**Product**
- A disc-shaped camera quadcopter with ducted rotors, flown from a phone.
- Our customer is a camera brand that will sell it under its own name to people who film sport, family and property. They fly near other people and have no workshop.
- 5,000 a year.

**Size and flight**
- Fits a 500 mm circle and is at most 125 mm high, as it stands on the ground.
- At most 1,400 g ready to fly.
- Full thrust at least 1.6 times its weight.
- Hovers for 6 minutes on one charge, at no more than 250 W.
- Takes off from and lands on level ground, with the camera clear of it.

**Picture**
- 1080p video, level while the craft banks up to 35° either way.
- Looks from 35° above the horizon to 80° below it.
- Live picture on the phone at 40 m.

**Must fit**
- The customer's charger: 14.8 V four-cell lithium packs, XT60 plug, JST XH balance lead.
- USB-C, to read out recordings and load software.

**Safety and handling**
- No blade can be touched from the side.
- A hand on the craft can stop the rotors even if the software hangs. They stay stopped until the pilot arms them again.
- It can be picked up by its body, clear of the rotors.
- Lights show from the front and from above.

**Service**
- Battery changed without tools.
- A broken propeller changed with one hand tool, without opening the body.

**Environment**
- Outdoors in dry weather, up to 35 °C.

**Design reasoning**

**Thrust and energy**

At the 1,400 g limit, 1.6 times the weight is 1.4 × 9.81 × 1.6 = 22 N, or 5.5 N per rotor. That is the load on each motor mount.

I set a mass budget of 1,100 g for the power sums. Six minutes at 250 W is 25 Wh. A lithium pack should keep about a fifth in reserve, so I need 31 Wh. A 14.8 V, 2,200 mAh pack holds 32.6 Wh and weighs 245 g.

**How large a propeller the circle allows**

Between the ducts I need a strip for the battery, and outside them a rim for the inlet lips and the hands. With 127 mm propellers in 129 mm bores, the axes stand at ±91 mm. That leaves 53 mm between bores and 32 mm of rim, and the disc is 450 mm across.

With the same strip and rim, 152 mm propellers need a disc of about 510 mm, which is too large. Propellers of 102 mm fit easily, but ideal hover power rises as the diameter falls: 127/102 is a quarter more power. So 127 mm it is.

**Battery low, boards above**

The pack is 34 mm wide and lies lengthwise between the ducts, with its underside 38 mm above the ground. A pack on the deck would be easier to reach, but the deck is at 102 mm and the pack is 33 mm thick: 135 mm, over the limit. Two packs would cure the flight time, but they take the craft past 1,400 g.

A glass-filled nylon tray covers the pack and carries the main boards.

**Letting the exhaust out**

On the ground the ducts blow into two troughs under the body. Four hollow legs hold the rim 33 mm up. The gap round it is π × 450 × 33 = 46,700 mm², close to the 48,700 mm² that the four bores leave round the motor pods. The legs also keep the camera clear: at 40° of roll the yoke's lowest corner is still more than 25 mm up.

**Holding a 1 mm tip gap**

Motor mounts moulded into the lower shell would save four pieces. But the gap would then depend on how a 450 mm polypropylene moulding shrinks. I use a separate carrier of PA6-GF30 for each motor, and its three struts centre the duct liner through notches. The shell's hole clears the liner by 0.75 mm all round.

Each strut takes 5.5/3 = 1.8 N at 56 mm from the pod, about 100 N mm. Its two side walls, 1.1 mm by 11.5 mm, have a section modulus of 48 mm³, so the stress is about 2 MPa. The inboard strut's channel takes the three motor wires.

**Rotor drive**

The propeller sits directly on a bought 2206 outrunner of 2,300 rpm/V. I estimate 0.036 N m at 13,000 rpm for hover at 1,100 g, and 0.07 N m at 18,000 rpm for 5.5 N. The motor gives 0.045 N m continuously and 0.07 N m at peak, so full thrust is for short bursts. At 2,300 rpm/V the peak takes 17 A, and each drive stage is limited to 20 A.

**Keeping the picture level**

Levelling the picture by cropping would save an axis. At 35° of bank, a level 16:9 frame inside the tilted one keeps 1/(cos 35° + 1.78 sin 35°) = 54% of the height, about 590 lines of 1,080. So the camera gets a roll axis as well as a tilt axis.

Geared servos have play, which shows as shake. I use two hollow-shaft direct-drive motors, rated 0.02 N m. The yoke and camera weigh about 115 g at a radius of some 25 mm. Reaching 300°/s in 0.05 s takes 0.115 × 0.025² × 105 = 0.0075 N m. A steel washer in the left pod balances the tilt motor in the right one; I estimate the remaining imbalance at under 0.001 N m. Both axes have moulded stops 3° past their range.

The roll motor hangs on four silicone dampers. Leads with small plugs pass end on through its 5 mm bore, and two of them go on through the hollow tilt pivot.

**A stop that needs no software**

A stop command through the processor fails when the processor hangs. The amber button in the middle of the deck therefore clears a latch, which cuts the supply of all four gate drivers. Only a fresh arming command sets it again. The button lands on a moulded stop after 1.1 mm, so a slap doesn't crush the switch.

**Mouldings at 5,000 a year**

This volume pays for injection moulds, and bosses, ribs and snaps then come with each shot. The shells are polypropylene, 1.2 mm thick above and 1.5 mm below, where the motors and battery hang. PC-ABS would add a quarter to their 349 g. Camera parts and door, which must hold their shape, are PC-ABS.

The large pieces are drawn straight up and down. Slots in the edge band open at its edge and lean 3.5°, so they need no slides.

Twelve screws close the shells, but only the inner two towers locate them. If the shells shrink unequally by 0.2%, the outermost screws, at 194 mm, shift by 0.39 mm; 3.4 mm holes round 2.5 mm screws allow 0.45 mm. The flat motor plates are stamped from aluminium.

**Boards, leads and heat**

One drive board, 150 by 66 mm, holds the four motor stages, and its ends are screwed down against vibration. The flight board sits above it, under the button. The hull breathes mainly through small slots in the troughs and four ports under the centre cover, so the drive board's controllers and electrolytic capacitors must be of high-temperature grades. Two printed antennas lie square to each other, so that a turn of the craft doesn't blank both.

**Assembly and service**

Everything builds up from the lower shell: motor carriers, liners, tray, boards, bands, gimbal, then the upper shell, screwed from below. Propellers then go in through the inlets, each under one M5 lock nut, and the battery and its door come last. The battery door slides 3 mm and drops off; a peg on a spring tab holds it.

**Check against the brief**

The changes that this list calls for before release are not yet in the model: it still has open ducts without grilles and mouldings at their full mass.

- Size: met, 451 mm across the band, 455 mm across a front light, 111 mm high; the limits are 500 and 125 mm.
- Mass: met. The pieces add up to about 1,240 g, which is 140 g over my own budget but leaves 160 g under the limit for the missing grilles.
- Thrust: 22/(1.24 × 9.81) = 1.8 times the weight against 1.6, met on calculated thrust without grilles; to be tested on a stand with them.
- Hover power: missed. 250 × (1,240/1,100)^1.5 = 300 W.
- Hover time: missed. With the reserve kept, 26 Wh at 300 W lasts about 5 minutes. A heavier pack would raise the power further, so both misses call for at least 140 g less before release: the shells are the first place to save mass, but that is 40% of them, so the other mouldings must give too. Even 1,100 g only just comes down to 250 W by my estimate, so the hover must be measured with the blade grilles on. If it still misses, I must ask the customer whether the measured time and power will do.
- Ground: met, on four rubber feet, with the gimbal more than 25 mm up at full roll.
- Picture: 1080p and 40° of roll each way, met. Tilt runs from 55° up to 100° down, counted from the body, so the range of view is met too: the nose can swing 55 − 35 = 20° down while the camera looks 35° up, and 100 − 80 = 20° up while it looks 80° down. Limits of 40° and 90° would do in hover, but leave the nose only 5° and 10°. The controller stops the nose before the tilt axis reaches its limit. That caps the speed at the ends of the view; nearer the horizon the nose has more room.
- Live picture at 40 m, and control from the phone: to be tested.
- Charger and USB-C: met. The four-cell 14.8 V pack has an XT60 plug and a JST XH socket, and a USB-C socket opens into the right trough.
- Blades: met from the side, where the liners enclose them from 56 to 83 mm up. Missed from above and below: the ducts are open there, so fingers can still get in. Before release each duct needs a grille above and below that keeps out a child's finger, the upper one removable with the propeller nut's wrench. How that one is held on the sloping inlet lip has to be worked out, and so has a spacing of the bars that keeps the thrust above 1.6 times the weight. The grilles add to the mass to be saved, and their drag must be measured on the stand.
- Hand stop: met with a fingertip. With a flat palm, which meets the raised ring round the button first, to be tested; if that fails, button and ring must be wider. Until the upper grilles are on, the hand also has to reach in between open inlets.
- Picking up: met, by three recesses whose floors lie 19 mm below the deck and whose edges keep 13 mm from the bores. But a stray finger can reach an open inlet until its grille is on.
- Lights: met, two in front and one on top.
- Battery and propeller change: met. Door and plug come off by hand, and an 8 mm wrench undoes the propeller nut from above.
- Dry weather: met, but nothing is sealed, so rain ends the flight. Temperature of boards, battery and motors at 35 °C: to be tested. At 1,240 g, hover takes 0.036 × 1,240/1,100 = 0.041 N m, close to the motors' continuous 0.045 N m, which is one more reason to save the 140 g.
- Volume: met by moulding and stamping.

design.py (build123d, millimetres) builds the pieces and their assembly, and ends with product, the parts list, where each made piece names the folder of its shop programs. Its other words: bodies: what moves as one, the first standing still; joins: how the copies of a body hold; joints: a tree, each at 0 in the pose drawn; stops: copies that meet at the end of a range; followers: pushed along until they touch; springs: their two ends; cables: drawn only; order: each copy with the way it comes from, and how far; show: about six seconds of the product at work; yearly: how many are made in a year; spec: the ratings, loads, sizes and flows of such a product; drives: what moves each axis; balances: it walks, flies, swims or balances. Part 1 of 3:

FILE: design.py
"""A disc-shaped camera quadcopter with four ducted rotors and a two-axis gimbal."""

import functools
import math

from build123d import *


# ---- Disc; the camera looks to -y
DISC_R = 225
WALL, LOWER_WALL = 1.2, 1.5  # the lower shell carries motors and battery
SHUT_OFF = 3.5  # the lean of slots and notches in which the halves of a mould shut on each other
CORNER_R, ROOT_R = 0.6, 0.3  # inside corners of the stiff mouldings: between walls, and at the roots of ribs
DECK, DECK_Y, DECK_FLAT, CROWN = 102, -20, 91, 1050  # height of the top, middle and radius of its flat, radius of its crown
RIM_TOP, RIM_LOW = 22, 12  # width of the rim's rounding
BELLY, KEEL, FLOOR = 33, 39, 56  # the underside at the rim, at the keel and round the ducts
KEEL_Y, KEEL_FLAT = 18, 128  # middle and radius of the keel's flat
LEGS = [(172, -56), (-172, -56), (0, -124), (0, 188)]  # hollow cones that let the exhaust out under the rim and keep the camera off the ground
LEG_D, LEG_TAPER, FOOT_H, FOOT_HOLE = 12, 3, 2.5, 6
BAND_LOW, BAND_TOP, BAND_DRAFT = 45, 76, 0.55
BAND_WALL, BAND_GAP, BAND_LAP = 1.4, 3, 4  # its two halves slide over each other at the tail
TIP_X, TIP_Y, TIP_LOW, TIP_TOP, TIP_R = 43, -220, 56, 70, 6.5  # the band at a cheek's tip
CREASE_Y, CREASE_Z, CHEEK_SLOPE = -168, 91.5, 0.25
NOTCH_HALF, NOTCH_Y, NOTCH_R, NOTCH_EDGE = 42, -162, 9, 9
BAND_TABS = (-58, -36, -12, 12, 36, 60, 85)  # degrees from +x, on each side
TAB_RISE = 2.2
BAND_SLEEVES, SLEEVE_R, SLEEVE_D = (-44, 44), 215, 7.2  # for the screws that hold each half on the lower shell
NIBS, NIB_W, NIB_DEEP, NIB_RISE, NIB_LEAD = range(-64, 90, 8), 0.8, 3.2, 3, 1.6  # ribs in both shells that back the band against a hand's grip
LAP_INSET, LAP_WALL, LAP_LOW = BAND_WALL + 0.3, 1.4, BAND_LOW + NIB_RISE + 0.5  # the tongue at the tail

# Grip recesses: half outlines (out from the middle, across) at the brim and at the floor
SIDE_GRIP = ([(99, 0), (103, 10), (120, 17), (140, 30), (156, 47), (168, 66), (180, 71), (188, 59), (193, 32), (195, 0)],
             [(118, 0), (121, 4), (131, 9), (144, 18), (155, 31), (163, 44), (169, 47), (174, 41), (178, 22), (179, 0)])
REAR_GRIP = ([(108, 0), (112, 11), (126, 19), (142, 31), (154, 44), (164, 55), (175, 57), (182, 46), (186, 24), (187, 0)],
             [(126, 0), (128, 4), (135, 8), (144, 16), (152, 24), (158, 32), (164, 34), (169, 28), (171, 15), (172, 0)])
GRIP_FLOOR = 83
# The two troughs of the underside, into which the ducts blow
TROUGH = ([(19.8, 0), (19.8, 45), (19.8, 85), (21, 116), (32, 146), (59, 166), (96, 174), (133, 163), (162, 137), (186, 102), (205, 54), (212, 0)],
          [(24.8, 0), (24.8, 45), (23.8, 85), (27.5, 115), (41, 139), (63, 154), (94, 159.5), (126, 150), (149, 128), (172, 95), (189, 50), (195, 0)])

# ---- Ducts and rotors
DUCT, BORE, LIP, LINER_TOP, LINER_WALL = 91, 129, 14, 83, 1.1
# Each rotor: name, place, the way its inboard strut points, hand (1 anticlockwise), the way its blades lie
ROTORS = [("front right", DUCT, -DUCT, 135, -1, 40), ("rear right", DUCT, DUCT, 225, 1, 135),
          ("rear left", -DUCT, DUCT, 315, -1, 50), ("front left", -DUCT, -DUCT, 45, 1, 135)]
OUTLET_D = 133.2  # the lower shell's holes clear the liners, which the struts centre
STRUTS = (0, 120, 240)
STRUT_LOW, STRUT_TOP, STRUT_W, STRUT_END = FLOOR + LOWER_WALL, 69, 4.6, 68.4
CHANNEL_W, STRUT_ROOF, NOTCH_W = 2.3, 1.6, 4.2  # the last at the top of a liner's notch
STRUT_SCREW = (72.5, 5.5)  # along and beside a strut
POD_R, POD_LOW, MOTOR_Z = 16.9, 53, 55
POD_VENTS, POD_VENT = (90, 180, 270), [(6.5, 1.6), (17, 10.7)]  # through the motor's base and the pod's floor: ways, and half a window's outline
LEAD_WINDOW, PHASE_D = (9, 12.2), 1.8  # where it starts, and its width, which passes the motor's plug; 20 AWG silicone wire
MOTOR_D, MOTOR_H, SHAFT_L = 28, 18, 15  # size 2206 with its M5 shaft
MOTOR_HOLES = [(r * math.cos(math.radians(a)), r * math.sin(math.radians(a))) for r, a in ((8, 45), (9.5, 135), (8, 225), (9.5, 315))]  # M3 on 16 x 19
PROP_D, PROP_PITCH, HUB_D, HUB_H, HUB_BORE, PROP_Z = 127, 80, 13, 7, 5.02, MOTOR_Z + MOTOR_H
BLADE = [(2, 11, 4.2), (13, 12, 2.6), (22, 19, 1.9), (34, 27, 1.6), (48, 31, 1.4), (64, 31, 1.2)]  # radius, width, thickness; the root starts inside the hub and flows out of it
BLADE_Z, BLADE_EDGE, HUB_CHAMFER = 3.8, 0.8, 0.5

# ---- Centre cover, button and lights
COVER_R, COVER_SIDE_R, COVER_WALL = 69, 78.5, 1.4
CROSS_TOP, CROSS_CROWN, WEB_TOP, WEB_CROWN, CROSS_HALF = 110.5, 375, 107, 550, 21
COVER_SCREW_R, COVER_SEAT = 62.5, DECK + 1.3
PAD_SIDE, PAD_R, PAD_TOP = 89.4, 23, DECK + 0.6  # the deck's pad that locates the cover
PORT_D, PORT_R, PORT_RIM, STEM_HOLE = 16, 32, 2, 6  # air ports with raised rims under the cover's closed arms, and the button's hole
VENT_R, VENT_PITCH, VENT_L, VENT_W = 40, 15, 12.5, 2
BUTTON_D, BUTTON_TOP, BEZEL_D, BEZEL_TOP = 16, CROSS_TOP + 0.3, 21, CROSS_TOP + 0.6  # on its back the craft rests on the bezel
BUTTON_GAP, BUTTON_TRAVEL, SWITCH_TRAVEL = 0.4, 1.1, 1.5  # the switch closes after 0.4, and the button meets its stop long before the switch's end
DECK_GAP = 0.5  # under a hard press the deck's struts land on the stack's screws
SPRING_D, SPRING_WIRE, SPRING_COILS, SPRING_FREE = 12.6, 0.8, 3, 9.5  # holds the button up against the cover
LIGHT_D, LIGHT_H, LIGHT_CAP_D, LIGHT_CAP_Z, LAMP_R, LAMPS = 33, 3.6, 15, 2.7, 12.3, 8
GATE_FLAT = LIGHT_CAP_D / 2 - 0.5  # a flat on the cap's rim keeps its gate's scar off the lens
LIGHT_ANGLE, LIGHT_Z, TOP_LIGHT_Y, TOP_LIGHT_Z = 20.3, 63, 88, DECK - 2.4
LIGHT_BOARD_D, LIGHT_BOARD_T, LIGHT_HOLE, LIGHT_LEAD = 30.2, 0.8, 5.1, 5.8
LIGHT_SPACER, LIGHT_WASHER = (8, 5.2, 2), (8, 2.7, 0.8)  # outside, bore, thickness
LIGHT_BACK = -BAND_WALL - LIGHT_SPACER[2]  # the cap's stem ends 0.4 short of it, so that its screw clamps the wall

# ---- Gimbal; its sizes count from where the two axes cross
AXIS_Z, TILT_Y, ROLL, TILT = 65, -197, 24, 12
ROLL_EACH_WAY, TILT_UP, TILT_DOWN, OVERRUN = 40, 55, 100, 3  # tilt leaves the nose 20 of swing at each end of the view; stops lie so far past each end, and the controller finds its zero on them
ROLL_STOP_W, TILT_PIN_D, TILT_PIN_R = 2.4, 3.4, 16.5
SEAM = 0.1  # each half of yoke and drum ends so far short of the middle, so that their screws clamp plates, pivot and bearing
SPIGOT, SCREW_SEAT, EAR_PLAY = 1, 2.4, 0.05  # the bosses of one half enter the other; play of a motor plate's ears
BARREL_R, DRUM_HALF, POD_IN, POD_OUT = 22.5, 20, 20.5, 35
BRIDGE_FRONT, BRIDGE_BACK, BRIDGE_HALF = 23.3, 33, 13
WINDOW_HALF, WINDOW_HIGH, WINDOW_FLOOR, HOOD_D, GLASS_D, GLASS_T = 9.5, 15, 15.5, 16.5, 13, 0.8
ROLL_DISC_D, ROLL_DISC_Y, ROLL_DISC_T, ROLL_SKIRT, ROLL_HUB_D = 51, 34, 1.4, 2.4, 20
COLLAR_R, COLLAR_BACK, COLLAR_L, COLLAR_WALL = 28.5, -149, 13.3, 1.6
GIMBAL_D, GIMBAL_H, GIMBAL_BORE = 28, 13, 5  # hollow-shaft motor, size 2204
GIMBAL_HOLES = [(x * 5, y * 5) for x in (1, -1) for y in (1, -1)]  # M2, 10 square
PLATE_T, PLATE_HUB_D, PLATE_BAR, PLATE_EARS, PLATE_HOLE = 1.5, 22, (31.6, 12), (37, 7), 7
TILT_MOTOR_X, ROLL_PLATE_Y = 30.2, 30  # the tilt stator's face, and the front of the roll plate
ROLL_MOTOR_Y = ROLL_DISC_Y + ROLL_DISC_T + GIMBAL_H
DAMPERS = [(x * 14, y * 14) for x in (1, -1) for y in (1, -1)]
DAMPER_PLATE, DAMPER_GAP, DAMPER_NECK = 38, 7.6, 4
BEARING_X, BEARING = -21.5, (8, 12, 3.5)  # MR128: bore, outside, width
PIVOT_X, PIVOT_D, PIVOT_BORE, PIVOT_RING, PIVOT_L = -14.4, 9, 6.1, (11, 1.4, 4.3), 10.8  # ring: diameter, from, to
SLEEVE = (6, 5)  # nylon tube, bonded into the pivot; like the roll motor's shaft it passes the leads' plugs end on
WEIGHT, WEIGHT_X = (28, 10.5, 4), -29.4  # a DIN 6340 washer in the left pod balances the tilt motor: outside, bore, thickness; its inner face
YOKE_SCREWS = [(23.8, 18), (-23.8, 18)]
DRUM_SCREWS = [(-8, 15.8), (8, -15.8)]
CAMERA_SCREWS, CAMERA_Z = [(10, 10), (-10, -10)], 2
SENSOR_BOARD, SENSOR_T, SENSOR_X, SENSOR_Z = (16, 22), 1, 3, 12  # the gimbal's gyro and accelerometer, in the rear drum
SENSOR_HOLES, SENSOR_SOCKET = [(0, 8), (0, -8)], (-5.6, 0, 180)

# ---- Inside, all
MEET, TOWER_D = 78, 8  # where the towers of the lower shell meet the bosses of the upper
SHELL_SCREWS = [(s * x, y) for s in (1, -1) for x, y in ((85, 0), (190, 0), (168, 70), (168, -70), (62, 184), (62, -184))]
SHELL_CUPS = [p for p in SHELL_SCREWS if math.hypot(*p) < 100]  # only these two locate the shells; the others leave room for unequal shrinkage
COLLAR_SCREWS, COLLAR_LUG = [(34, -153), (-34, -153)], 3
BATTERY, BATTERY_HEAD, BATTERY_Y = (34, 114, 33), 9, 22  # its head holds the protection board
BATTERY_PLAY, BATTERY_END_PLAY, SIDE_FOAM, END_FOAM = 1.5, 2.9, (28, 8, 2.5), (28, 8, 4)  # room on each side and behind for a large or swollen pack, which soft pads take up
BAY_HALF, BAY_FRONT, BAY_BACK = BATTERY[0] / 2 + BATTERY_PLAY, -27, BATTERY_Y + BATTERY[1] + 8
DOOR_T, DOOR_LOW, DOOR_FRONT, DOOR_RIB_X, DOOR_SLIDE = 1.3, 32, -45, 6, 3
TONGUE_HALF, TONGUE_T, TONGUE_Z, HOOK_Y = 11, 2, KEEL + LOWER_WALL + 0.1, -37
LATCH_HALF, LATCH_Y, LATCH_HOLE, LATCH_CATCH, TAB_DROP = 6, -59, 6, 0.8, 4
FOAM, FOAM_Y, FOAM_SQUEEZE = (28, 60, 5), BATTERY_Y + BATTERY[1] / 2, 1.5  # under the tray's roof; it presses the battery onto the door's ribs
TRAY_HALF, TRAY_FRONT, TRAY_LOW, TRAY_TOP, TRAY_LUG = BAY_HALF + 1.5, -112, 63.5, 75.7, 1.6
BATTERY_Z = TRAY_TOP - WALL - FOAM[2] + FOAM_SQUEEZE - BATTERY[2]
TRAY_BACK = BATTERY_Y + BATTERY[1] + BATTERY_END_PLAY + WALL
TRAY_LUGS = (-60, 12, 122)
TRAY_SCREWS = [(s * 24, y) for s in (1, -1) for y in TRAY_LUGS]
STACK = [(x * 15.25, y * 15.25) for x in (1, -1) for y in (1, -1)]  # the 30.5 mm square of flight boards
DRIVE_OUTLINE, DRIVE_Z, DRIVE_T = [(22, 24), (29, 33), (47, 33), (60, 24), (75, 19)], 80.7, 1.6  # the corners of one quarter
DRIVE_SCREWS = [(x * 70.5, y * 13) for x in (1, -1) for y in (1, -1)]  # they hold its ends, which would otherwise ring at the rotors' speed
STANDOFF, STACK_HEAD = 10, 1.65
FLIGHT_BOARD, FLIGHT_Z, FLIGHT_T = (56, 56), DRIVE_Z + DRIVE_T + STANDOFF, 1.2
GIMBAL_BOARD, GIMBAL_BOARD_Y, GIMBAL_BOARD_T = (40, 46), -54, 1.2
VIDEO_Y, MODULE_Z, RECEIVER_Y, RECEIVER_Z, RANGER_Y = 60, 81.4, -98, 90, -90
RECEIVER_SCREWS, RANGER_SCREWS, RANGER_Z, RANGER_HOLE = [(14, 0), (-14, 0)], [(9, 0), (-9, 0)], KEEL + 7.6, 8  # the hole clears the range finder's beam
USB_X, USB_Z, USB_HOLES, USB_SHELL = 112, FLOOR + 7.6, [(0, 10), (0, -10)], (8.9, 3.2)  # a USB-C socket looks down through the right trough's roof
BOARD_R, STACK_HOLE, SWITCH_H = 3, 3.2, 5
XT60_Y, XT60_PITCH, XT60_L, XT60_GRIP = -7, 7.2, 16, 14  # it points at the hatch, with a finger's room before and behind it
ANTENNA_X, ANTENNA_Z, ANTENNA_TURN, ANTENNA_HOLES = 160, FLOOR + 7.6, 45, [(0, 18), (0, -18)]  # the two dipoles lie square to each other
ANTENNA_SCREWS = [tuple(Vector(s * ANTENNA_X, 0) + Vector(hole).rotate(Axis.Z, s * ANTENNA_TURN))[:2] for s in (1, -1) for hole in ANTENNA_HOLES]
AIR_SLOTS = [(s * x, 0) for s in (1, -1) for x in range(36, 61, 6)]
PILOT, PASS, WIDE_PASS, BOSS = 1.7, 2.5, 3, 4.4  # pilot hole, clearance holes and boss for a 2.2 screw
# Where leads meet the boards: the middle of a socket or of its pins, and the way its mouth faces
STAGE_X, MR30_Y, MR30_TURN, MR30_PITCH, MR30_END, MR30_AXIS = 41, 23.5, 30, 3.5, 23, 2.6  # each motor's socket is turned away from its duct
MOTOR_SOCKETS = [(math.copysign(STAGE_X, x), math.copysign(MR30_Y, y), math.copysign(90 + math.copysign(MR30_TURN, x), y)) for _, x, y, *_ in ROTORS]
DRIVE_SOCKET = (0, 20.2, 90)
FLIGHT_SOCKETS = {"drive": (-6.5, 24, 90), "top light": (7, 24, 90), "video": (24, 0, 0), "ranger": (-24, 0, 180),
                  "receiver": (6.5, -24, 270), "gimbal": (-6, -24, 270), "right light": (21, -24, 270), "left light": (-21, -24, 270)}
GIMBAL_SOCKETS = {"flight": (0, 19, 90), "roll": (-6.6, -20.6, 270), "tilt": (6.6, -20.6, 270), "sensor": (-17.6, -6.4, 180)}
SUR_PITCH, SUR_AXIS, SUR_END, MOTOR_WAYS, SENSOR_WAYS = 0.8, 0.9, 2.4, 10, 6  # JST SUR: its plug is 3 long and 1.4 high


# ---- Plain solids
def block(x0, x1, y0, y1, z0, z1):
    return Solid.make_box(abs(x1 - x0), abs(y1 - y0), abs(z1 - z0), Plane((min(x0, x1), min(y0, y1), min(z0, z1))))


def post(d, z0, z1, at=(0, 0), draft=0.0):
    """A round post or pin, d across at z0, that narrows toward z1 by its draft."""
    plane = Plane((*at, z0), x_dir=(1, 0, 0), z_dir=(0, 0, z1 - z0))
    if not draft:
        return Solid.make_cylinder(d / 2, abs(z1 - z0), plane)
    return Solid.make_cone(d / 2, d / 2 - abs(z1 - z0) * math.tan(math.radians(draft)), abs(z1 - z0), plane)


def rib(x0, x1, y0, y1, z0, z1, draft=0.5):
    """A block with these sizes at z0, that narrows toward z1 by its draft."""
    x0, x1, y0, y1 = min(x0, x1), max(x0, x1), min(y0, y1), max(y0, y1)
    ends = [Wire.make_polygon([(x0 + e, y0 + e, z), (x1 - e, y0 + e, z), (x1 - e, y1 - e, z), (x0 + e, y1 - e, z)])
            for z, e in ((z0, 0), (z1, abs(z1 - z0) * math.tan(math.radians(draft))))]
    return Solid.make_loft(ends, ruled=True)


def pilot(z0, z1, at):
    """A deep cored hole for a 2.2 screw, with its mouth at z0."""
    return post(PILOT + 0.1, z0, z1, at, 0.65)


def rod(d, start, end):
    return Solid.make_cylinder(d / 2, (Vector(end) - Vector(start)).length, Plane(start, z_dir=Vector(end) - Vector(start)))


def turned(outline):
    """A solid of revolution about z from (radius, z) corners."""
    return Solid.revolve(Face(Wire.make_polygon([(r, 0, z) for r, z in outline])), 360, Axis.Z)


def dome(top, radius, reach, low):
    """A round block whose top is a cap of that radius."""
    rim, half = ((r, 0, top - radius + math.sqrt(radius ** 2 - r * r)) for r in (reach, reach / 2))
    side = Wire([Edge.make_three_point_arc((0, 0, top), half, rim), *Wire.make_polygon([rim, (reach, 0, low), (0, 0, low), (0, 0, top)], close=False).edges()])
    return Solid.revolve(Face(side), 360, Axis.Z)


def lying(part, where):
    """The edges whose middle lies there."""
    return [e for e in part.edges() if where(e @ 0.5)]


def rounded(solid, radius, where):
    return solid.solid().fillet(radius, lying(solid, where))


def at_height(z):
    return lambda p: abs(p.Z - z) < 0.01


def polar(r, angle):
    return r * math.cos(math.radians(angle)), r * math.sin(math.radians(angle))


# ---- The flowing skin of the two shells; side 1 is the top, -1 the underside
def least(a, b, blend):
    """The smaller of two heights, with the corner between them rounded."""
    return min(a, b) - (max(blend - abs(a - b), 0) / blend) ** 3 * blend / 6


def most(a, b, blend):
    return -least(-a, -b, blend)


def ease(s):
    s = min(max(s, 0), 1)
    return s * s * (3 - 2 * s)


def seam_plane(side):
    """The slope on which the band narrows toward a cheek's tip."""
    return Plane((TIP_X, TIP_Y, TIP_TOP if side > 0 else TIP_LOW), z_dir=(-0.18 if side > 0 else -0.25, -0.08, side))


SEAM_SLOPES = {side: (seam_plane(side).origin.Z, *seam_plane(side).z_dir) for side in (1, -1)}


def seam(x, y, side, blend=0.01):
    """Height of the band's edge."""
    z, nx, ny, nz = SEAM_SLOPES[side]
    return side * least(side * (BAND_TOP if side > 0 else BAND_LOW), side * (z - ((x - TIP_X) * nx + (y - TIP_Y) * ny) / nz), blend)


def crown(x, y, side):
    """The deck with its brow and cheeks, or the belly, before the edges are rounded."""
    if side < 0:
        return most(KEEL + (BELLY - KEEL) * ease((math.hypot(x, y - KEEL_Y) - KEEL_FLAT) / 40), BELLY - 0.55 * (y + 199), 6)
    top = DECK - max(math.hypot(x, y - DECK_Y) - DECK_FLAT, 0) ** 2 / (2 * CROWN)
    cheek = CREASE_Z + CHEEK_SLOPE * (y - CREASE_Y) + (x * x - NOTCH_HALF ** 2) / 1000
    brow = CREASE_Z + y - CREASE_Y + (x * x - NOTCH_HALF ** 2) / 500
    return least(top, most(cheek, brow, 6), 16 - 10 * ease(abs(x) / 120))


def inside(x, y, side):
    """0 on the outline of disc and notch, 1 where the edge's rounding ends."""
    qx, qy = abs(x) - NOTCH_HALF + NOTCH_R, y - NOTCH_Y + NOTCH_R
    notch = math.hypot(max(qx, 0), max(qy, 0)) + min(max(qx, qy), 0) - NOTCH_R
    rim = max(least(RIM_TOP if side > 0 else RIM_LOW, 10 + 0.3 * (y - TIP_Y), 6), 5)
    return least((DISC_R + 0.2 - math.hypot(x, y)) / rim, notch / NOTCH_EDGE, 1.5)


def height(x, y, side):
    """The skin: a quarter ellipse from 3 behind the band's edge to the crown."""
    edge, t = seam(most(abs(x), 20, 20), y, side, 3) - 3 * side, min(max(inside(x, y, side), 0), 1)
    return edge + (crown(x, y, side) - edge) * math.sqrt(1 - (1 - t) ** 2)


def offset_rows(rows, by, closed=False):
    """Rows of points on a surface, moved along its normal."""
    def normal(i, j):
        row, n = rows[i], len(rows[i])
        along = row[(j + 1) % n] - row[j - 1] if closed else row[min(j + 1, n - 1)] - row[max(j - 1, 0)]
        return (rows[min(i + 1, len(rows) - 1)][j] - rows[max(i - 1, 0)][j]).cross(along).normalized()
    return [[p + normal(i, j) * by for j, p in enumerate(row)] for i, row in enumerate(rows)] if by else rows


@functools.cache
def skin_rows(side, count=130, points=100, pivot=260):
    """Upright sections that fan out from a point before the notch, each from outline to outline."""
    rows = []
    for i in range(count + 1):
        angle = math.asin((DISC_R + 0.2) / pivot) * math.sin(math.radians(89.3) * (2 * i / count - 1))
        spot = lambda s: (s * math.sin(angle), s * math.cos(angle) - pivot)
        ends = []
        for out in (0, 2 * pivot):
            within = pivot * math.cos(angle)
            for _ in range(40):
                half = (within + out) / 2
                within, out = (half, out) if inside(*spot(half), side) > 0 else (within, half)
            ends.append(within)
        spots = [spot(ends[0] + (ends[1] - ends[0]) * (1 - math.cos(math.pi * j / points)) / 2) for j in range(points + 1)]
        rows.append([Vector(x, y, height(x, y, side)) for x, y in spots])
    return rows


def disc_plan(inset):
    """The disc with its notch, seen from above."""
    with BuildSketch() as plan:
        Circle(DISC_R - inset)
        with Locations((0, NOTCH_Y - 50)):
            RectangleRounded(2 * (NOTCH_HALF + inset), 100 + 2 * inset, NOTCH_R + inset, mode=Mode.SUBTRACT)
        fillet(plan.vertices().filter_by(lambda v: v.Y < -200), TIP_R - inset)
    return plan.sketch.face()


def past_seam(side, more=0.0):
    """All that lies above the band's top edge, or below its bottom edge, and so much more."""
    level = (BAND_TOP if side > 0 else BAND_LOW) - side * more
    wedge = block(0, 260, -260, 0, level - side * 40, level).split(seam_plane(side).offset(-more), Keep.TOP)
    return block(-260, 260, -260, 260, level, level + side * 60).fuse(wedge, wedge.mirror(Plane.YZ))


def arch(inset=0.0):
    """The way through the notch's back wall for the gimbal's collar."""
    return rod(2 * COLLAR_R + 0.2 - inset, (0, COLLAR_BACK + 1 - inset, AXIS_Z), (0, NOTCH_Y - 8, AXIS_Z))


def half_disc(side, inset):
    """The plain upper or lower half of the disc, or the room in it."""
    face = Face.make_surface_from_array_of_points(offset_rows(skin_rows(side), -inset * side), tol=0.05 if side > 0 and not inset else 0.12, min_deg=3)
    stock = past_seam(side, inset / 2)
    if side < 0:  # the troughs and towers rise past the seam
        stock = stock.fuse(Solid.extrude(Pos(0, 0, KEEL) * disc_plan(4 - inset), (0, 0, MEET + 9 - KEEL + inset)))
    return min(stock.cut(arch(inset)).solid().split(face, Keep.ALL), key=lambda s: s.volume)


def cutter(rings, side, inset, floor_z):
    """A solid lofted through rings, from a flat floor to a brim just outside the skin, and straight on from there."""
    rings = offset_rows(rings, -inset * side, closed=True)
    rings = [[Vector(p.X, p.Y, floor_z) for p in rings[0]], *rings[1:], [Vector(p.X, p.Y, DECK + 10 if side > 0 else BELLY - 10) for p in rings[-1]]]
    wires = [Wire(Edge.make_spline(ring, periodic=True, parameters=list(range(len(ring) + 1)))) for ring in rings]
    return Solid(Shell([Face(wires[0]), *Shell.make_loft(wires[:-1]).faces(), *Shell.make_loft(wires[-2:], ruled=True).faces(), Face(wires[-1])]))


def inlet(x, y, inset):
    """The rounded lip of a duct."""
    rings, low = [], LINER_TOP - 0.5
    for angle in (0, 13, 26, 39, 52, 65, 77, 88):
        out, rise = polar(1, angle)
        spots = [Vector(x, y) + polar(BORE / 2 + LIP * (1 - out), 7.5 * k) for k in range(48)]
        rings.append([Vector(p.X, p.Y, low + (height(p.X, p.Y, 1) + 0.15 - low) * rise) for p in spots])
    return cutter(rings, 1, inset, low)


def recess(brim, floor, floor_z, side, inset, turn):
    """A hollow with rounded edges, from half its outline at the brim and at the floor."""
    def outline(half):
        whole = half + [(u, -v) for u, v in half[-2:0:-1]]
        whole = [q for a, b, c, d in zip(whole[-1:] + whole, whole, whole[1:] + whole, whole[2:] + whole)
                 for q in (b, tuple((9 * (b[i] + c[i]) - a[i] - d[i]) / 16 for i in (0, 1)))]
        return [Vector(u, v).rotate(Axis.Z, turn) for u, v in whole[::-1]]
    rings = []
    for s in (k / 8 for k in range(9)):
        out, rise = s + 0.07 * math.sin(2 * math.pi * s), 0.06 * s + 0.94 * ease(s)
        spots = [a + (b - a) * out for a, b in zip(outline(floor), outline(brim))]
        rings.append([Vector(p.X, p.Y, floor_z + (height(p.X, p.Y, side) + 0.3 * side - floor_z) * rise) for p in spots])
    return cutter(rings, side, inset, floor_z - inset * side)


def upper_body(inset):
    body = half_disc(1, inset)
    for _, x, y, *_ in ROTORS:
        body = body.cut(inlet(x, y, inset))
    for grip, turn in ((SIDE_GRIP, 0), (REAR_GRIP, 90), (SIDE_GRIP, 180)):
        body = body.cut(recess(*grip, GRIP_FLOOR, 1, inset, turn))
    return body


def lower_body(inset):
    legs = [post(LEG_D - 2 * inset, FOOT_H + inset, FLOOR + 3, p, -LEG_TAPER) for p in LEGS]
    return half_disc(-1, inset).cut(*[recess(*TROUGH, FLOOR, -1, inset, turn) for turn in (0, 180)]).fuse(*legs)


def pad_plan():
    with BuildSketch() as plan:
        RectangleRounded(PAD_SIDE, PAD_SIDE, PAD_R, rotation=45)
    return plan.sketch.face()


def slot_plan(at, length, width, angle):
    with BuildSketch() as plan:
        with Locations(at):
            SlotOverall(length, width, rotation=angle)
    return plan.sketch.face()


def prism(face, z0, z1):
    return Solid.extrude(Pos(0, 0, z0) * face, (0, 0, z1 - z0))


STRUT_SCREWS = [tuple(Vector(x, y) + Vector(STRUT_SCREW).rotate(Axis.Z, way + a))[:2] for _, x, y, way, *_ in ROTORS for a in STRUTS]
COVER_SCREWS = [polar(COVER_SCREW_R, a) for a in (0, 90, 180, 270)]
PORTS = [polar(PORT_R, a) for a in (0, 90, 180, 270)]
BAND_SCREWS = [polar(SLEEVE_R, turn) for a in BAND_SLEEVES for turn in (a, 180 - a)]


def band_radius(z):
    return DISC_R + 0.35 - (z - BAND_LOW + 5) * math.tan(math.radians(BAND_DRAFT))


def band_nibs(side):
    """The nibs' roots in a shell's rim, and their tips, which reach behind the band with a lead-in."""
    z = BAND_TOP if side > 0 else BAND_LOW
    r, w = band_radius(z) - BAND_WALL - 0.15, NIB_W / 2
    root = rib(r - NIB_DEEP, DISC_R + 1, -w, w, z, z + side * 14, -0.55)
    tip = Solid.make_loft([Wire.make_polygon([(r - NIB_DEEP + e, e - w, h), (out, e - w, h), (out, w - e, h), (r - NIB_DEEP + e, w - e, h)])
                           for h, out, e in ((z, r, 0), (z - side * NIB_RISE, r - NIB_LEAD, 0.03))], ruled=True)
    return [[Rot(0, 0, turn) * part for a in NIBS for turn in (a, 180 - a)] for part in (root, tip)]


def top_light_slot():
    return slot_plan((0, TOP_LIGHT_Y - 2.4), LIGHT_HOLE + 4.8, LIGHT_HOLE, 90)


def button_stop():
    """The collar on which the button's flange lands, and the ring, ribs and struts under the deck that lead a hard press into the stack's screws"""
    under, low, reach = DECK - WALL / 2, DECK - 4.4, math.hypot(*STACK[0])
    end = FLIGHT_Z + FLIGHT_T + STACK_HEAD + DECK_GAP
    collar = post(BUTTON_D + 2, DECK, BUTTON_LOW - BUTTON_TRAVEL, draft=1).cut(post(BUTTON_D - 0.6, DECK, BUTTON_LOW, draft=-1))
    ring = post(BUTTON_D + 1.6, under, low, draft=1).cut(post(BUTTON_D - 0.6, under, low, draft=-1))
    arm = [rib(BUTTON_D / 2 + 0.2, reach - 1, -0.5, 0.5, under, low, 0.6), rib(reach - 2, reach + 2, -0.6, 0.6, under, end, 0.6), rib(reach - 0.5, reach + 0.5, -2, 2, under, end, 0.6)]
    return [collar, ring.fuse(*[Rot(0, 0, a) * part for a in range(45, 360, 90) for part in arm])]


def make_upper_shell():
    skin = upper_body(0).cut(*[post(BORE + 5, 0, LINER_TOP, (x, y)) for _, x, y, *_ in ROTORS])
    bosses = [post(5.5, MEET, DECK + 2, p, -0.5).cut(post(2.1, MEET, DECK + 2, p, 0.55)) for p in SHELL_SCREWS]
    bosses += [post(BOSS, DECK - 7, DECK, p, -0.5) for p in COVER_SCREWS]
    light_seat = post(LIGHT_D + 2.8, TOP_LIGHT_Z - BAND_WALL, DECK, (0, TOP_LIGHT_Y), -2)
    roots, tips = band_nibs(1)
    room = upper_body(WALL).cut(light_seat, *bosses, *roots)
    with BuildPart() as shell:
        add(skin.cut(room))
        add([prism(pad_plan(), DECK - 0.5, PAD_TOP), *tips])
        add([*button_stop(), *[post(PORT_D + 2.4, DECK, PAD_TOP + PORT_RIM, p, 1) for p in PORTS]])
        add([post(STEM_HOLE, DECK - 3, DECK + 3), *[post(PORT_D, DECK - 3, DECK + 4, p, -1) for p in PORTS],
             post(LIGHT_D + 0.4, TOP_LIGHT_Z, DECK + 1, (0, TOP_LIGHT_Y), -2),
             prism(top_light_slot(), TOP_LIGHT_Z - 3, TOP_LIGHT_Z + 1), *[post(PILOT, DECK - 6.2, DECK + 1, p) for p in COVER_SCREWS]], mode=Mode.SUBTRACT)
    return shell.part


# Hollow posts that end in a boss: place, top, the boss and its pilot hole
POSTS = [(p, MEET - COLLAR_LUG, 5.5, 2.1) for p in COLLAR_SCREWS] + [(p, DRIVE_Z, BOSS, PILOT + 0.1) for p in DRIVE_SCREWS]
POST_BOSS = 8.5


def hook_window():
    """The door's front hook rises through it, and slides back over the bar between it and the bay."""
    return block(-TONGUE_HALF - 0.3, TONGUE_HALF + 0.3, HOOK_Y - TONGUE_T - DOOR_SLIDE - 0.3, HOOK_Y + 0.2, KEEL - 1, KEEL + LOWER_WALL + 0.6)


def usb_plan(more):
    return slot_plan((0, 0), USB_SHELL[0] + 2 * more, USB_SHELL[1] + 2 * more, 90)


def make_lower_shell():
    bosses = [post(TOWER_D, MEET + 2 * (p in SHELL_CUPS), 0, p, -0.5) for p in SHELL_SCREWS]
    for spots, top in ((STRUT_SCREWS, STRUT_TOP - STRUT_ROOF), (TRAY_SCREWS, TRAY_LOW), (ANTENNA_SCREWS, ANTENNA_Z), (BAND_SCREWS, BAND_LOW),
                       ([(x, RANGER_Y) for x, _ in RANGER_SCREWS], RANGER_Z), ([(USB_X, y) for _, y in USB_HOLES], USB_Z)):
        bosses += [post(BOSS, top, 0, p, -0.5).cut(pilot(top, top - 14, p)) for p in spots]
    for p, top, boss, hole in POSTS:
        bosses.append(post(boss + 2.6, top - POST_BOSS, 0, p, -0.5).fuse(post(boss, top, top - POST_BOSS - 0.5, p, -0.7).cut(post(hole, top, top - POST_BOSS + 0.4, p, 0.65))))
    holes = [post(5.6, MEET - 1.4, 0, p, -0.5) for p in SHELL_SCREWS] + [post(3.4, MEET - 2, MEET + 1, p) for p in SHELL_SCREWS]
    holes += [post(5.9, MEET, MEET + 3, p, -10) for p in SHELL_CUPS] + [post(boss - 0.1, top - POST_BOSS - 1.3, 0, p, -0.5) for p, top, boss, _ in POSTS]
    holes += [post(OUTLET_D, FLOOR - 0.4, FLOOR + 3, (x, y)) for _, x, y, *_ in ROTORS]
    holes += [prism(slot_plan(p, 26, 2.4, 90), FLOOR - 1, FLOOR + 3) for p in AIR_SLOTS] + [Pos(USB_X, 0) * prism(usb_plan(0.3), FLOOR - 1, FLOOR + 3)]
    holes += [post(FOOT_HOLE, 0, FOOT_H + 2, p) for p in LEGS] + [post(d, 0, KEEL + 3, (0, y)) for d, y in ((LATCH_HOLE, LATCH_Y), (RANGER_HOLE, RANGER_Y))]
    holes += [prism(bay_plan(0), KEEL - 1, KEEL + LOWER_WALL + 0.6), hook_window()]
    roots, tips = band_nibs(-1)
    with BuildPart() as shell:
        add(lower_body(0).cut(lower_body(LOWER_WALL).cut(*bosses, *roots)))
        add(tips)
        add(holes, mode=Mode.SUBTRACT)
    return shell.part


def bay_plan(inset):
    with BuildSketch() as plan:
        with Locations((0, (BAY_FRONT + BAY_BACK) / 2)):
            RectangleRounded(2 * (BAY_HALF - inset), BAY_BACK - BAY_FRONT - 2 * inset, 3 - inset)
    return plan.sketch.face()


def band_wall(inset):
    """All that lies within the band's leaning wall, so far in from its outside."""
    low, top = BAND_LOW - 5, BAND_TOP + 5
    lean = (top - low) * math.tan(math.radians(BAND_DRAFT))
    return Solid.make_loft([Pos(0, 0, z) * disc_plan(inset - 0.35 + e).outer_wire() for z, e in ((low, 0), (top, lean))], ruled=True)


# Places on the right band's outside, and the way outward, of the tabs that reach behind both shells
TAB_PLACES = [(*polar(DISC_R, a), a) for a in BAND_TABS] + [(NOTCH_HALF, y, 180) for y in (-205, -178)]


def band_tab(x, y, angle):
    """A tab, and the root that ties it to the band."""
    low, top = seam(x, y, -1), seam(x, y, 1)
    side = [(-1.85, low - 0.6), (-2.4, low - TAB_RISE), (-2.8, low - TAB_RISE), (-3.2, top), (-3.2, top + TAB_RISE), (-2.1, top + TAB_RISE), (-1.5, top + 0.6)]
    plate = Solid.extrude(Face(Wire.make_polygon([(u, -3, z) for u, z in side])), (0, 6, 0))
    flanks = rib(-5, 1, -0.8, 0.8, top + TAB_RISE + 1, BELLY, 0.55)
    return [Location((x, y), angle) * (s & flanks) for s in (plate, block(-2.2, -0.6, -3, 3, low - 1, top + 1))]


def light_slot():
    """The slot for a front light's cap and lead, hidden by its lens."""
    half = LIGHT_HOLE / 2 - 0.1
    return Rot(0, 0, LIGHT_ANGLE) * rib(-half, half, -DISC_R - 3, -DISC_R + 4, LIGHT_Z - LIGHT_HOLE / 2, BAND_TOP + 5, -SHUT_OFF)


def band_end():
    """The arch, carried straight up from its widest place"""
    return arch().fuse(rib(-COLLAR_R - 0.12, COLLAR_R + 0.12, NOTCH_Y - 6, NOTCH_Y + 6, AXIS_Z, BAND_TOP + 5, -SHUT_OFF))


def sleeve_bore(d, low):
    return post(d, low, BAND_TOP + 1, (SLEEVE_R, 0), -0.5)


def band_sleeve():
    """A deep counterbore on a web; its screw goes down into the lower shell"""
    web = rib(SLEEVE_R, DISC_R - 0.8, -0.65, 0.65, BAND_TOP, BAND_LOW + 2, 0.5)
    return post(SLEEVE_D, BAND_LOW, BAND_TOP, (SLEEVE_R, 0), -0.5).fuse(web).cut(sleeve_bore(SLEEVE_D - 2.2, BAND_LOW + BAND_WALL), sleeve_bore(WIDE_PASS, BAND_LOW - 1))


def band_half():
    tabs, roots = zip(*[band_tab(*place) for place in TAB_PLACES])
    with BuildPart() as band:
        add([band_wall(0).cut(band_wall(BAND_WALL)), *roots])
        add([past_seam(1), past_seam(-1), band_end()], mode=Mode.SUBTRACT)
        split(bisect_by=Plane.YZ.offset(BAND_GAP / 2))
        add([*tabs, *[Rot(0, 0, a) * band_sleeve() for a in BAND_SLEEVES]])
        add(light_slot(), mode=Mode.SUBTRACT)
    return band.part


def tail_strip(x0, x1, outer, inner):
    """A flat strip at the tail that leans as the band does, between two depths behind its outside."""
    side = [(x0, band_radius(z) - inset, z) for z, inset in ((BAND_LOW, outer), (BAND_TOP, outer), (BAND_TOP, inner), (BAND_LOW, inner))]
    return Solid.extrude(Face(Wire.make_polygon(side)), (x1 - x0, 0, 0))


def make_right_band():
    """Its end carries the tongue that backs the gap at the tail"""
    end, root = BAND_GAP / 2, rib(-20, BAND_GAP / 2 + 1.7, 0, DISC_R + 5, BAND_TOP, LAP_LOW, 0.55)
    with BuildPart() as band:
        add(band_half())
        add([tail_strip(-end - BAND_LAP, end + 2, LAP_INSET, LAP_INSET + LAP_WALL) & root, tail_strip(end, end + 2, BAND_WALL / 2, LAP_INSET + 1) & root])
    return band.part


def make_left_band():
    return mirror(band_half(), Plane.YZ, mode=Mode.PRIVATE)


# ---- Ducts and rotors
def strut_notch(angle):
    """Its top centres the liner on a strut."""
    return Rot(0, 0, angle) * rib(BORE / 2 - 2, BORE / 2 + 4, -NOTCH_W / 2, NOTCH_W / 2, STRUT_TOP + 0.1, FLOOR - 1, -SHUT_OFF)


def make_duct_liner():
    r, lean = BORE / 2, 0.25  # the bore widens downward as a slight diffuser
    out, flange = r + LINER_WALL + lean, STRUT_LOW
    with BuildPart() as liner:
        with BuildSketch(Plane.XZ):
            Polygon((r, LINER_TOP), (r + lean, FLOOR), (out - 0.2, FLOOR), (out, FLOOR + 0.4), (out, flange), (out + 1.7, flange),
                    (out + 1.7, flange + 1.1), (out, flange + 1.1), (r + LINER_WALL, LINER_TOP), align=None)
        revolve(axis=Axis.Z)
        fin = Face(Wire.make_polygon([(u, -1, z) for u, z in ((r + 0.6, flange + 0.5), (out + 1.25, flange + 0.5), (out + 1.0, LINER_TOP + 1.6),
                                                              (r + 1.8, LINER_TOP + 1.6), (r + 1.45, LINER_TOP - 0.5), (r + 0.6, LINER_TOP - 0.5))]))
        fin = Solid.extrude(fin, (0, 2, 0)) & rib(r - 1, r + 5, -0.7, 0.7, flange, LINER_TOP + 2)
        add([Rot(0, 0, a) * fin for a in range(30, 360, 60)])  # fins that reach round the inlet's lip
        add([strut_notch(a) for a in STRUTS], mode=Mode.SUBTRACT)
    return liner.part


def strut_section(width, low, top, radius):
    lean = (top - low) * math.tan(math.radians(1.5 if width > 3 else 0.8))
    with BuildSketch(Plane.YZ) as section:
        Polygon((-width / 2, low), (width / 2, low), (width / 2 - lean, top), (lean - width / 2, top), align=None)
        fillet(section.vertices().group_by(Axis.Y)[-1], radius)
    return section.sketch.face()


def strut_channels():
    """Each strut is cored from below; the inboard one carries the motor's wires, which enter it outside the pod's wall."""
    section = strut_section(CHANNEL_W + 0.1, POD_LOW - 1, STRUT_TOP - STRUT_ROOF, 0.6)
    channel = Solid.extrude(Pos(POD_R - 3.2, 0, 0) * section, (STRUT_END + 4 - POD_R, 0, 0)) & rib(POD_R + 0.3, 100, -5, 5, POD_LOW - 1, STRUT_TOP, 0.8)
    return [Rot(0, 0, a) * channel for a in STRUTS]


def wire_pips():
    """Two pairs in the mouth of the inboard channel, past which the soft wires are pressed"""
    side = (CHANNEL_W - 0.05) / 2
    pip = Face(Wire.make_polygon([(0, y, STRUT_LOW + z) for y, z in ((side + 0.2, 0), (side, 0), (side - 0.24, 0.6), (side - 0.24, 0.9), (side + 0.2, 2))]))
    pips = [Solid.extrude(Pos(r, 0) * pip, (3, 0, 0)) for r in (42, 56)]
    return pips + [p.mirror(Plane.XZ) for p in pips]


def strut_end():
    """What lies beyond a strut's drafted end, under its tab."""
    return rib(STRUT_END, 120, -12, 12, STRUT_TOP - STRUT_ROOF, STRUT_LOW - 1, -SHUT_OFF)


def pod_well():
    return post(2 * POD_R - 3.2, MOTOR_Z, STRUT_TOP + 1, draft=-1)


def strut_tab():
    with BuildSketch() as tab:
        with Locations(STRUT_SCREW):
            Circle(3.3)
        Polygon((STRUT_END, -1.6), (STRUT_END + 2.5, -1.6), (STRUT_SCREW[0] + 2.9, STRUT_SCREW[1] - 1.6), (STRUT_SCREW[0] - 2.3, STRUT_SCREW[1] + 2.3),
                (STRUT_END, STRUT_SCREW[1]), align=None)
    return tab.sketch.face()


def pod_holes():
    return [*((p, 3.3) for p in MOTOR_HOLES), ((0, 0), 8)]


def vent_plans():
    with BuildSketch() as vent:
        Polygon(*[(x, -y) for x, y in POD_VENT], *POD_VENT[::-1], align=None)
        fillet(vent.vertices(), 1)
    return [Rot(0, 0, a) * vent.sketch.face() for a in POD_VENTS]


def lead_window():
    """The wires leave side by side under the pod's wall, which stands between them and the bell."""
    start, width = LEAD_WINDOW
    with BuildPart() as window:
        with BuildSketch(Plane.XY.offset(STRUT_LOW)):
            with Locations((start + 6, 0)):
                RectangleRounded(12, width, 2.5)
        extrude(amount=POD_LOW - 1 - STRUT_LOW, taper=-SHUT_OFF)
    return window.part


def make_motor_carrier():
    with BuildPart() as carrier:
        add([post(2 * POD_R, STRUT_LOW, STRUT_TOP - 1, draft=1), post(2 * POD_R, STRUT_LOW, POD_LOW, draft=2)])
        fillet(carrier.edges().sort_by(Axis.Z)[0], 2.5)
        strut = Solid.extrude(Pos(POD_R - 2, 0, 0) * strut_section(STRUT_W, STRUT_LOW, STRUT_TOP, 1.3), (STRUT_END - POD_R + 2, 0, 0)).cut(strut_end())
        tab = prism(strut_tab(), STRUT_TOP - STRUT_ROOF, STRUT_TOP).cut(post(PASS, 0, STRUT_TOP, STRUT_SCREW))
        add([Rot(0, 0, a) * s for a in STRUTS for s in (strut, tab)])
        add([pod_well(), *strut_channels(), *(post(d, POD_LOW, MOTOR_Z + 1, p) for p, d in pod_holes())], mode=Mode.SUBTRACT)
        add([lead_window(), *(prism(vent, POD_LOW, MOTOR_Z) & post(2 * POD_R - 3.2, POD_LOW, MOTOR_Z) for vent in vent_plans())], mode=Mode.SUBTRACT)
        add(wire_pips())
    return carrier.part


def blade_line(radius, width):
    """Leading edge, crest and trailing edge of a blade's middle line, as (across, up)."""
    rise = min(PROP_PITCH / (2 * math.pi * radius), 0.5)
    return [(y, BLADE_Z + y * rise + camber) for y, camber in ((width * 0.45, 0), (0, width * 0.04), (-width * 0.55, 0))]


def make_propeller(hand):
    sections = []
    for radius, width, thick in BLADE:
        lead, crest, trail = blade_line(radius, width)
        spot = lambda p, up: (radius, hand * p[0], p[1] + up / 2)
        sections.append(Wire([Edge.make_three_point_arc(spot(lead, BLADE_EDGE), spot(crest, thick), spot(trail, BLADE_EDGE)),
                              Edge.make_line(spot(trail, BLADE_EDGE), spot(trail, -BLADE_EDGE)),
                              Edge.make_three_point_arc(spot(trail, -BLADE_EDGE), spot(crest, -thick), spot(lead, -BLADE_EDGE)),
                              Edge.make_line(spot(lead, -BLADE_EDGE), spot(lead, BLADE_EDGE))]))
    blade = Solid.make_loft(sections) & post(PROP_D, -10, 20)
    with BuildPart() as propeller:
        add(turned([(0, 0), (HUB_D / 2 - 0.1, 0), (HUB_D / 2, BLADE_Z), (HUB_D / 2 - 0.1, HUB_H), (0, HUB_H)]))
        add([blade, Rot(0, 0, 180) * blade])
        add(hub_bore(), mode=Mode.SUBTRACT)
    return propeller.part


def hub_bore():
    """Reamed for the 5 mm pilot of the motor's shaft. The upper chamfer keeps the gate's scar below the nut's face"""
    r, c = HUB_BORE / 2, HUB_CHAMFER
    return turned([(0, 0), (r + c, 0), (r, c), (r, HUB_H - c), (r + c, HUB_H), (0, HUB_H)])


def make_anticlockwise_propeller():
    return make_propeller(1)


def make_clockwise_propeller():
    return make_propeller(-1)


def make_motor_base():
    with BuildPart() as base:
        add(turned([(3, 0), (MOTOR_D / 2 - 0.5, 0), (MOTOR_D / 2, 0.5), (MOTOR_D / 2, 2), (11.8, 4.6), (4.5, 4.6), (4.5, 14), (3.5, 14), (3.5, 11),
                    (2.8, 11), (2.8, 5), (3.5, 5), (3.5, 1.2), (3, 1.2)]))
        add([post(3, 0, 4.6, p) for p in MOTOR_HOLES] + [prism(vent, 0, 5) for vent in vent_plans()], mode=Mode.SUBTRACT)
    return base.part


def make_motor_stator():
    """Twelve wound teeth on a 22 x 6 stack."""
    with BuildPart() as stator:
        add(post(12, 7, 13))
        add([Rot(0, 0, a) * s for a in range(0, 360, 30) for s in (block(5.9, 10.1, -1.45, 1.45, 5.6, 14.4), block(10, 10.8, -2.2, 2.2, 7, 13))])
        add(post(9, 0, 20), mode=Mode.SUBTRACT)
    return stator.part


def make_motor_bearing():
    return turned([(1.52, 0), (3.5, 0), (3.5, 3), (1.52, 3)])


def make_motor_bell():
    """Can with fourteen magnets, spoked top, shaft with its clip, and the M5 propeller seat."""
    r = MOTOR_D / 2
    with BuildPart() as bell:
        add(turned([(0, 1.35), (2.6, 1.35), (2.6, 1.95), (1.5, 1.95), (1.5, 14.05), (2.6, 14.05), (2.6, 15.2), (r - 2.5, 15.2), (r - 1, 14), (r - 1, 5.5), (r, 5.5),
                    (r, 15), (r - 2, 16.8), (6, 17.2), (6, MOTOR_H), (2.5, MOTOR_H), (2.5, MOTOR_H + SHAFT_L - 0.5), (2, MOTOR_H + SHAFT_L), (0, MOTOR_H + SHAFT_L)]))
        add([Rot(0, 0, k * 360 / 14) * block(11.3, 13.1, -2, 2, 6.5, 13.5) for k in range(14)])
        add([post(4.6, 14.5, MOTOR_H, polar(9, a)) for a in range(0, 360, 60)], mode=Mode.SUBTRACT)
    return bell.part


# ---- Centre cover, button and lights
def cover_plan(inset):
    with BuildSketch() as plan:
        Circle(COVER_R - inset)
        with Locations(*[(x, y) for _, x, y, *_ in ROTORS]):
            Circle(COVER_SIDE_R + inset, mode=Mode.SUBTRACT)
        fillet(plan.vertices(), 16 - inset)
    return plan.sketch.face()

def cover_crown(trim=lambda cap: cap):
    """A domed cross with sloping flanks, and a lower web in each of its corners; trim shapes the two domes first."""
    with BuildPart() as corner:
        with BuildSketch(Plane.XY.offset(DECK + 1)):
            with Locations((CROSS_HALF + 40, CROSS_HALF + 40)):
                RectangleRounded(80, 80, 7)
        extrude(amount=10, taper=-50)
        add(trim(dome(WEB_TOP, WEB_CROWN, 90, DECK - 10)), mode=Mode.SUBTRACT)
    return trim(dome(CROSS_TOP, CROSS_CROWN, COVER_R + 3, DECK - 4)).cut(*[Rot(0, 0, a) * corner.part for a in range(0, 360, 90)])


def creased_crown(top, radius):
    """The crown, with the creases rounded in which its flanks meet one of its two domes."""
    on_dome = lambda p: abs((p - Vector(0, 0, top - radius)).length - radius) < 0.01
    return rounded(cover_crown(), COVER_WALL / 2, lambda p: on_dome(p) and math.hypot(p.X, p.Y) < COVER_R and min(abs(p.X), abs(p.Y)) > BUTTON_D / 2)


def cover_vents():
    return [Rot(0, 0, a) * slot_plan((VENT_R, s * VENT_PITCH / 2), VENT_L, VENT_W, 90) for a in range(45, 360, 90) for s in (1, -1)]


def cover_room():
    within = prism(cover_plan(COVER_WALL), DECK - 2, CROSS_TOP + 1)
    rimmed = cover_crown(lambda cap: rounded(within & cap, COVER_WALL / 2, lambda p: p.Z > DECK and math.hypot(p.X, p.Y) > VENT_R))
    room = Pos(0, 0, -COVER_WALL) * (rimmed & creased_crown(CROSS_TOP, CROSS_CROWN))
    return room.cut(*[post(7, DECK - 2, CROSS_TOP, p) for p in COVER_SCREWS])


def bezel():
    """The raised ring round the button, which keeps a table from pressing it."""
    inner, outer = BUTTON_D / 2, BEZEL_D / 2
    return turned([(inner, CROSS_TOP - 0.8), (outer + 0.6, CROSS_TOP - 0.8), (outer - 0.7, BEZEL_TOP), (inner + 1, BEZEL_TOP), (inner, CROSS_TOP - 0.4)])


def make_centre_cover():
    top = creased_crown(WEB_TOP, WEB_CROWN)
    fork = prism(slot_plan((COVER_SCREW_R - 3, 0), 6, 1.6, 0), DECK, CROSS_TOP).fuse(*[prism(slot_plan((54.6, s * 2.3), 8.6, 1.6, -s * 42), DECK, CROSS_TOP) for s in (1, -1)])
    fork = fork.cut(dome(CROSS_TOP - 0.45, CROSS_CROWN, COVER_R, DECK - 1))
    with BuildPart() as cover:
        add(prism(cover_plan(0), DECK, CROSS_TOP + 1) & top)
        add(cover_room(), mode=Mode.SUBTRACT)
        add(Rot(0, 0, 45) * bezel())
        add([Rot(0, 0, a) * fork for a in range(0, 360, 90)], mode=Mode.SUBTRACT)
        add([prism(vent, DECK, CROSS_TOP) for vent in cover_vents()] + [post(BUTTON_D + 0.5, DECK, CROSS_TOP + 1)], mode=Mode.SUBTRACT)
        add([post(d, z, CROSS_TOP, p) for p in COVER_SCREWS for d, z in ((PASS, DECK), (4.6, COVER_SEAT))], mode=Mode.SUBTRACT)
    return cover.part


BUTTON_FLANGE = CROSS_TOP - COVER_WALL - 0.15  # its top, under the cover
BUTTON_LOW, BUTTON_FLANGE_D = BUTTON_FLANGE - 1.2, BUTTON_D + 3
BUTTON_FOOT, BUTTON_ROOF = FLIGHT_Z + FLIGHT_T + SWITCH_H + BUTTON_GAP, BUTTON_TOP - 1.4
SPRING_FITTED = BUTTON_ROOF - PAD_TOP


def button_room():
    return post(BUTTON_D - 2.6, BUTTON_LOW, BUTTON_ROOF, draft=2).cut(post(2.6, BUTTON_FOOT, CROSS_TOP, draft=-1))


def make_button():
    with BuildPart() as button:
        add(dome(BUTTON_TOP, 70, BUTTON_D / 2, BUTTON_LOW))
        add([post(BUTTON_FLANGE_D, BUTTON_LOW, BUTTON_FLANGE), post(2.6, BUTTON_FOOT, CROSS_TOP, draft=-1)])
        add(button_room(), mode=Mode.SUBTRACT)
    return button.part


def make_button_spring():
    with BuildPart() as spring:
        with BuildSketch():
            Circle(SPRING_D / 2)
            Circle(SPRING_D / 2 - SPRING_WIRE, mode=Mode.SUBTRACT)
        extrude(amount=SPRING_FITTED)
    return spring.part


def lens_room():
    r, hub = LIGHT_BOARD_D / 2 + 0.15, LIGHT_CAP_D / 2
    return turned([(0, 0), (r, 0), (r - 0.1, 2.4), (hub + 1.4, 2.4), (hub + 1.3, LIGHT_BOARD_T), (hub + 0.1, LIGHT_BOARD_T), (hub, 1.6), (0, 1.6)])


def make_light_lens():
    with BuildPart() as lens:
        add(post(LIGHT_D, 0, LIGHT_H, draft=2))
        fillet(lens.edges().sort_by(Axis.Z)[-1], 0.9)
        add([Pos(*polar(LAMP_R, 360 * k / LAMPS + 90)) * dome(LIGHT_H + 1.1, 5.6, 2.6, LIGHT_H - 0.5) for k in range(LAMPS)])
        add([lens_room(), post(LIGHT_CAP_D + 0.3, LIGHT_CAP_Z, LIGHT_H + 1), post(LIGHT_HOLE, 0, LIGHT_H)], mode=Mode.SUBTRACT)
    return lens.part


def make_light_cap():
    with BuildPart() as cap:
        add([dome(LIGHT_H + 1, 40, LIGHT_CAP_D / 2, LIGHT_CAP_Z), post(LIGHT_HOLE - 0.3, LIGHT_CAP_Z + 0.1, LIGHT_BACK + 0.4, draft=0.7)])
        add([pilot(LIGHT_BACK + 0.4, 3.3, (0, 0)), rib(-5, 5, -LIGHT_CAP_D, -GATE_FLAT, LIGHT_CAP_Z, LIGHT_H + 1, -1)], mode=Mode.SUBTRACT)
    return cap.part


def make_light_board():
    with BuildPart() as board:
        with BuildSketch():
            Circle(LIGHT_BOARD_D / 2)
            Circle(LIGHT_HOLE / 2, mode=Mode.SUBTRACT)
        extrude(amount=LIGHT_BOARD_T)
    return board.part


# ---- Gimbal
COLLAR_FLOOR = COLLAR_BACK - (TILT_Y + ROLL_MOTOR_Y) + DAMPER_GAP  # the back of its floor, from its rear rim


def collar_wells():
    bore, front = 2 * (COLLAR_R - COLLAR_WALL), COLLAR_FLOOR + PLATE_T
    return (rounded(post(bore, 0, COLLAR_FLOOR, draft=0.6), COLLAR_WALL / 2, at_height(COLLAR_FLOOR)),
            rounded(post(bore - 0.3, front, COLLAR_L, draft=-0.6), COLLAR_WALL / 2, at_height(front)))


LUG_LOW = MEET - COLLAR_LUG - AXIS_Z


def lug_notches():
    return [s for x, y in COLLAR_SCREWS for s in (rod(2.8, (x, LUG_LOW - 1, COLLAR_BACK - y), (x, LUG_LOW + 3, COLLAR_BACK - y)),
                                                  rib(x - 1.4, x + 1.4, LUG_LOW - 1, LUG_LOW + 3, COLLAR_BACK - y, -1, -4))]


def make_gimbal_collar():
    """The white ring round the roll disc; z points forward from its rear rim."""
    with BuildPart() as collar:
        add(post(2 * COLLAR_R, 0, COLLAR_L, draft=0.6))
        for x, y in COLLAR_SCREWS:  # lugs that are screwed down on the lower shell
            add(rib(x * 0.7, x * 1.13, LUG_LOW - 0.04, LUG_LOW + COLLAR_LUG + 0.04, 0, 2 * (COLLAR_BACK - y), 0.55))
        add([*collar_wells(), *lug_notches(), post(GIMBAL_D + 3, 0, COLLAR_L), *(post(DAMPER_NECK, 0, COLLAR_L, p) for p in DAMPERS)], mode=Mode.SUBTRACT)
        floor = COLLAR_FLOOR + PLATE_T
        add(rib(ROLL_DISC_D / 2 - 2.3, COLLAR_R - 1, -ROLL_STOP_W / 2, ROLL_STOP_W / 2, floor - 0.3, floor + 3, 0.6))  # the roll stop
    return collar.part


def make_damper():
    """A hollow silicone ball with a neck and a head at each end; the tails by which the heads are pulled in are cut off."""
    n, a, b = DAMPER_NECK / 2, PLATE_T, DAMPER_GAP
    return turned([(1, -a - 1.5), (2.2, -a - 1.5), (3, -a - 0.4), (3, -a), (n, -a), (n, 0), (3.4, 0), (4.3, 1.9), (4.3, b - 1.9), (3.4, b), (n, b), (n, b + a),
                   (3, b + a), (3, b + a + 0.4), (2.2, b + a + 1.5), (1, b + a + 1.5), (1, b - 1), (3, b - 2.3), (3, 2.3), (1, 1)])


def plate_holes():
    return [((0, 0), PLATE_HOLE), *((p, 2.2) for p in GIMBAL_HOLES)]


def make_damper_plate():
    with BuildPart() as plate:
        with BuildSketch():
            RectangleRounded(DAMPER_PLATE, DAMPER_PLATE, 5)
        extrude(amount=PLATE_T)
        add([post(d, 0, PLATE_T, p) for p, d in plate_holes() + [(p, DAMPER_NECK) for p in DAMPERS]], mode=Mode.SUBTRACT)
    return plate.part


def make_cable_bush():
    r = PLATE_HOLE / 2
    return turned([(r - 0.8, PLATE_T - 0.1), (r - 0.8, -0.3), (r - 0.3, -0.8), (r + 1, -0.8), (r + 1, 0), (r - 0.05, 0), (r - 0.05, PLATE_T - 0.4), (r - 0.3, PLATE_T - 0.1)])


def make_motor_plate():
    """Screws to a gimbal motor; its ears lie in notched ribs of the two halves that close over it."""
    with BuildPart() as plate:
        with BuildSketch() as plan:
            Circle(PLATE_HUB_D / 2)
            Rectangle(*PLATE_BAR)
            Rectangle(*PLATE_EARS)
            fillet(plan.vertices(), 0.8)
        extrude(amount=PLATE_T)
        add([post(d, 0, PLATE_T, p) for p, d in plate_holes()], mode=Mode.SUBTRACT)
    return plate.part


def make_gimbal_stator():
    r = GIMBAL_D / 2
    with BuildPart() as stator:
        add(turned([(3.6, 0), (r, 0), (r, 3.6), (5.5, 3.6), (5.5, 4.2), (11, 4.2), (11, 8.8), (3.6, 8.8)]))
        add([post(2, 0, 3.3, p) for p in GIMBAL_HOLES], mode=Mode.SUBTRACT)
    return stator.part


def make_gimbal_rotor():
    r, b = GIMBAL_D / 2, GIMBAL_BORE / 2
    with BuildPart() as rotor:
        add(turned([(b, 0.4), (3.55, 0.4), (3.55, 8.85), (4.5, 8.85), (4.5, 9.3), (11.3, 9.3), (11.3, 4), (r, 4), (r, GIMBAL_H - 0.5), (r - 0.5, GIMBAL_H), (b, GIMBAL_H)]))
        add([post(2, GIMBAL_H - 3.3, GIMBAL_H, p) for p in GIMBAL_HOLES], mode=Mode.SUBTRACT)
    return rotor.part
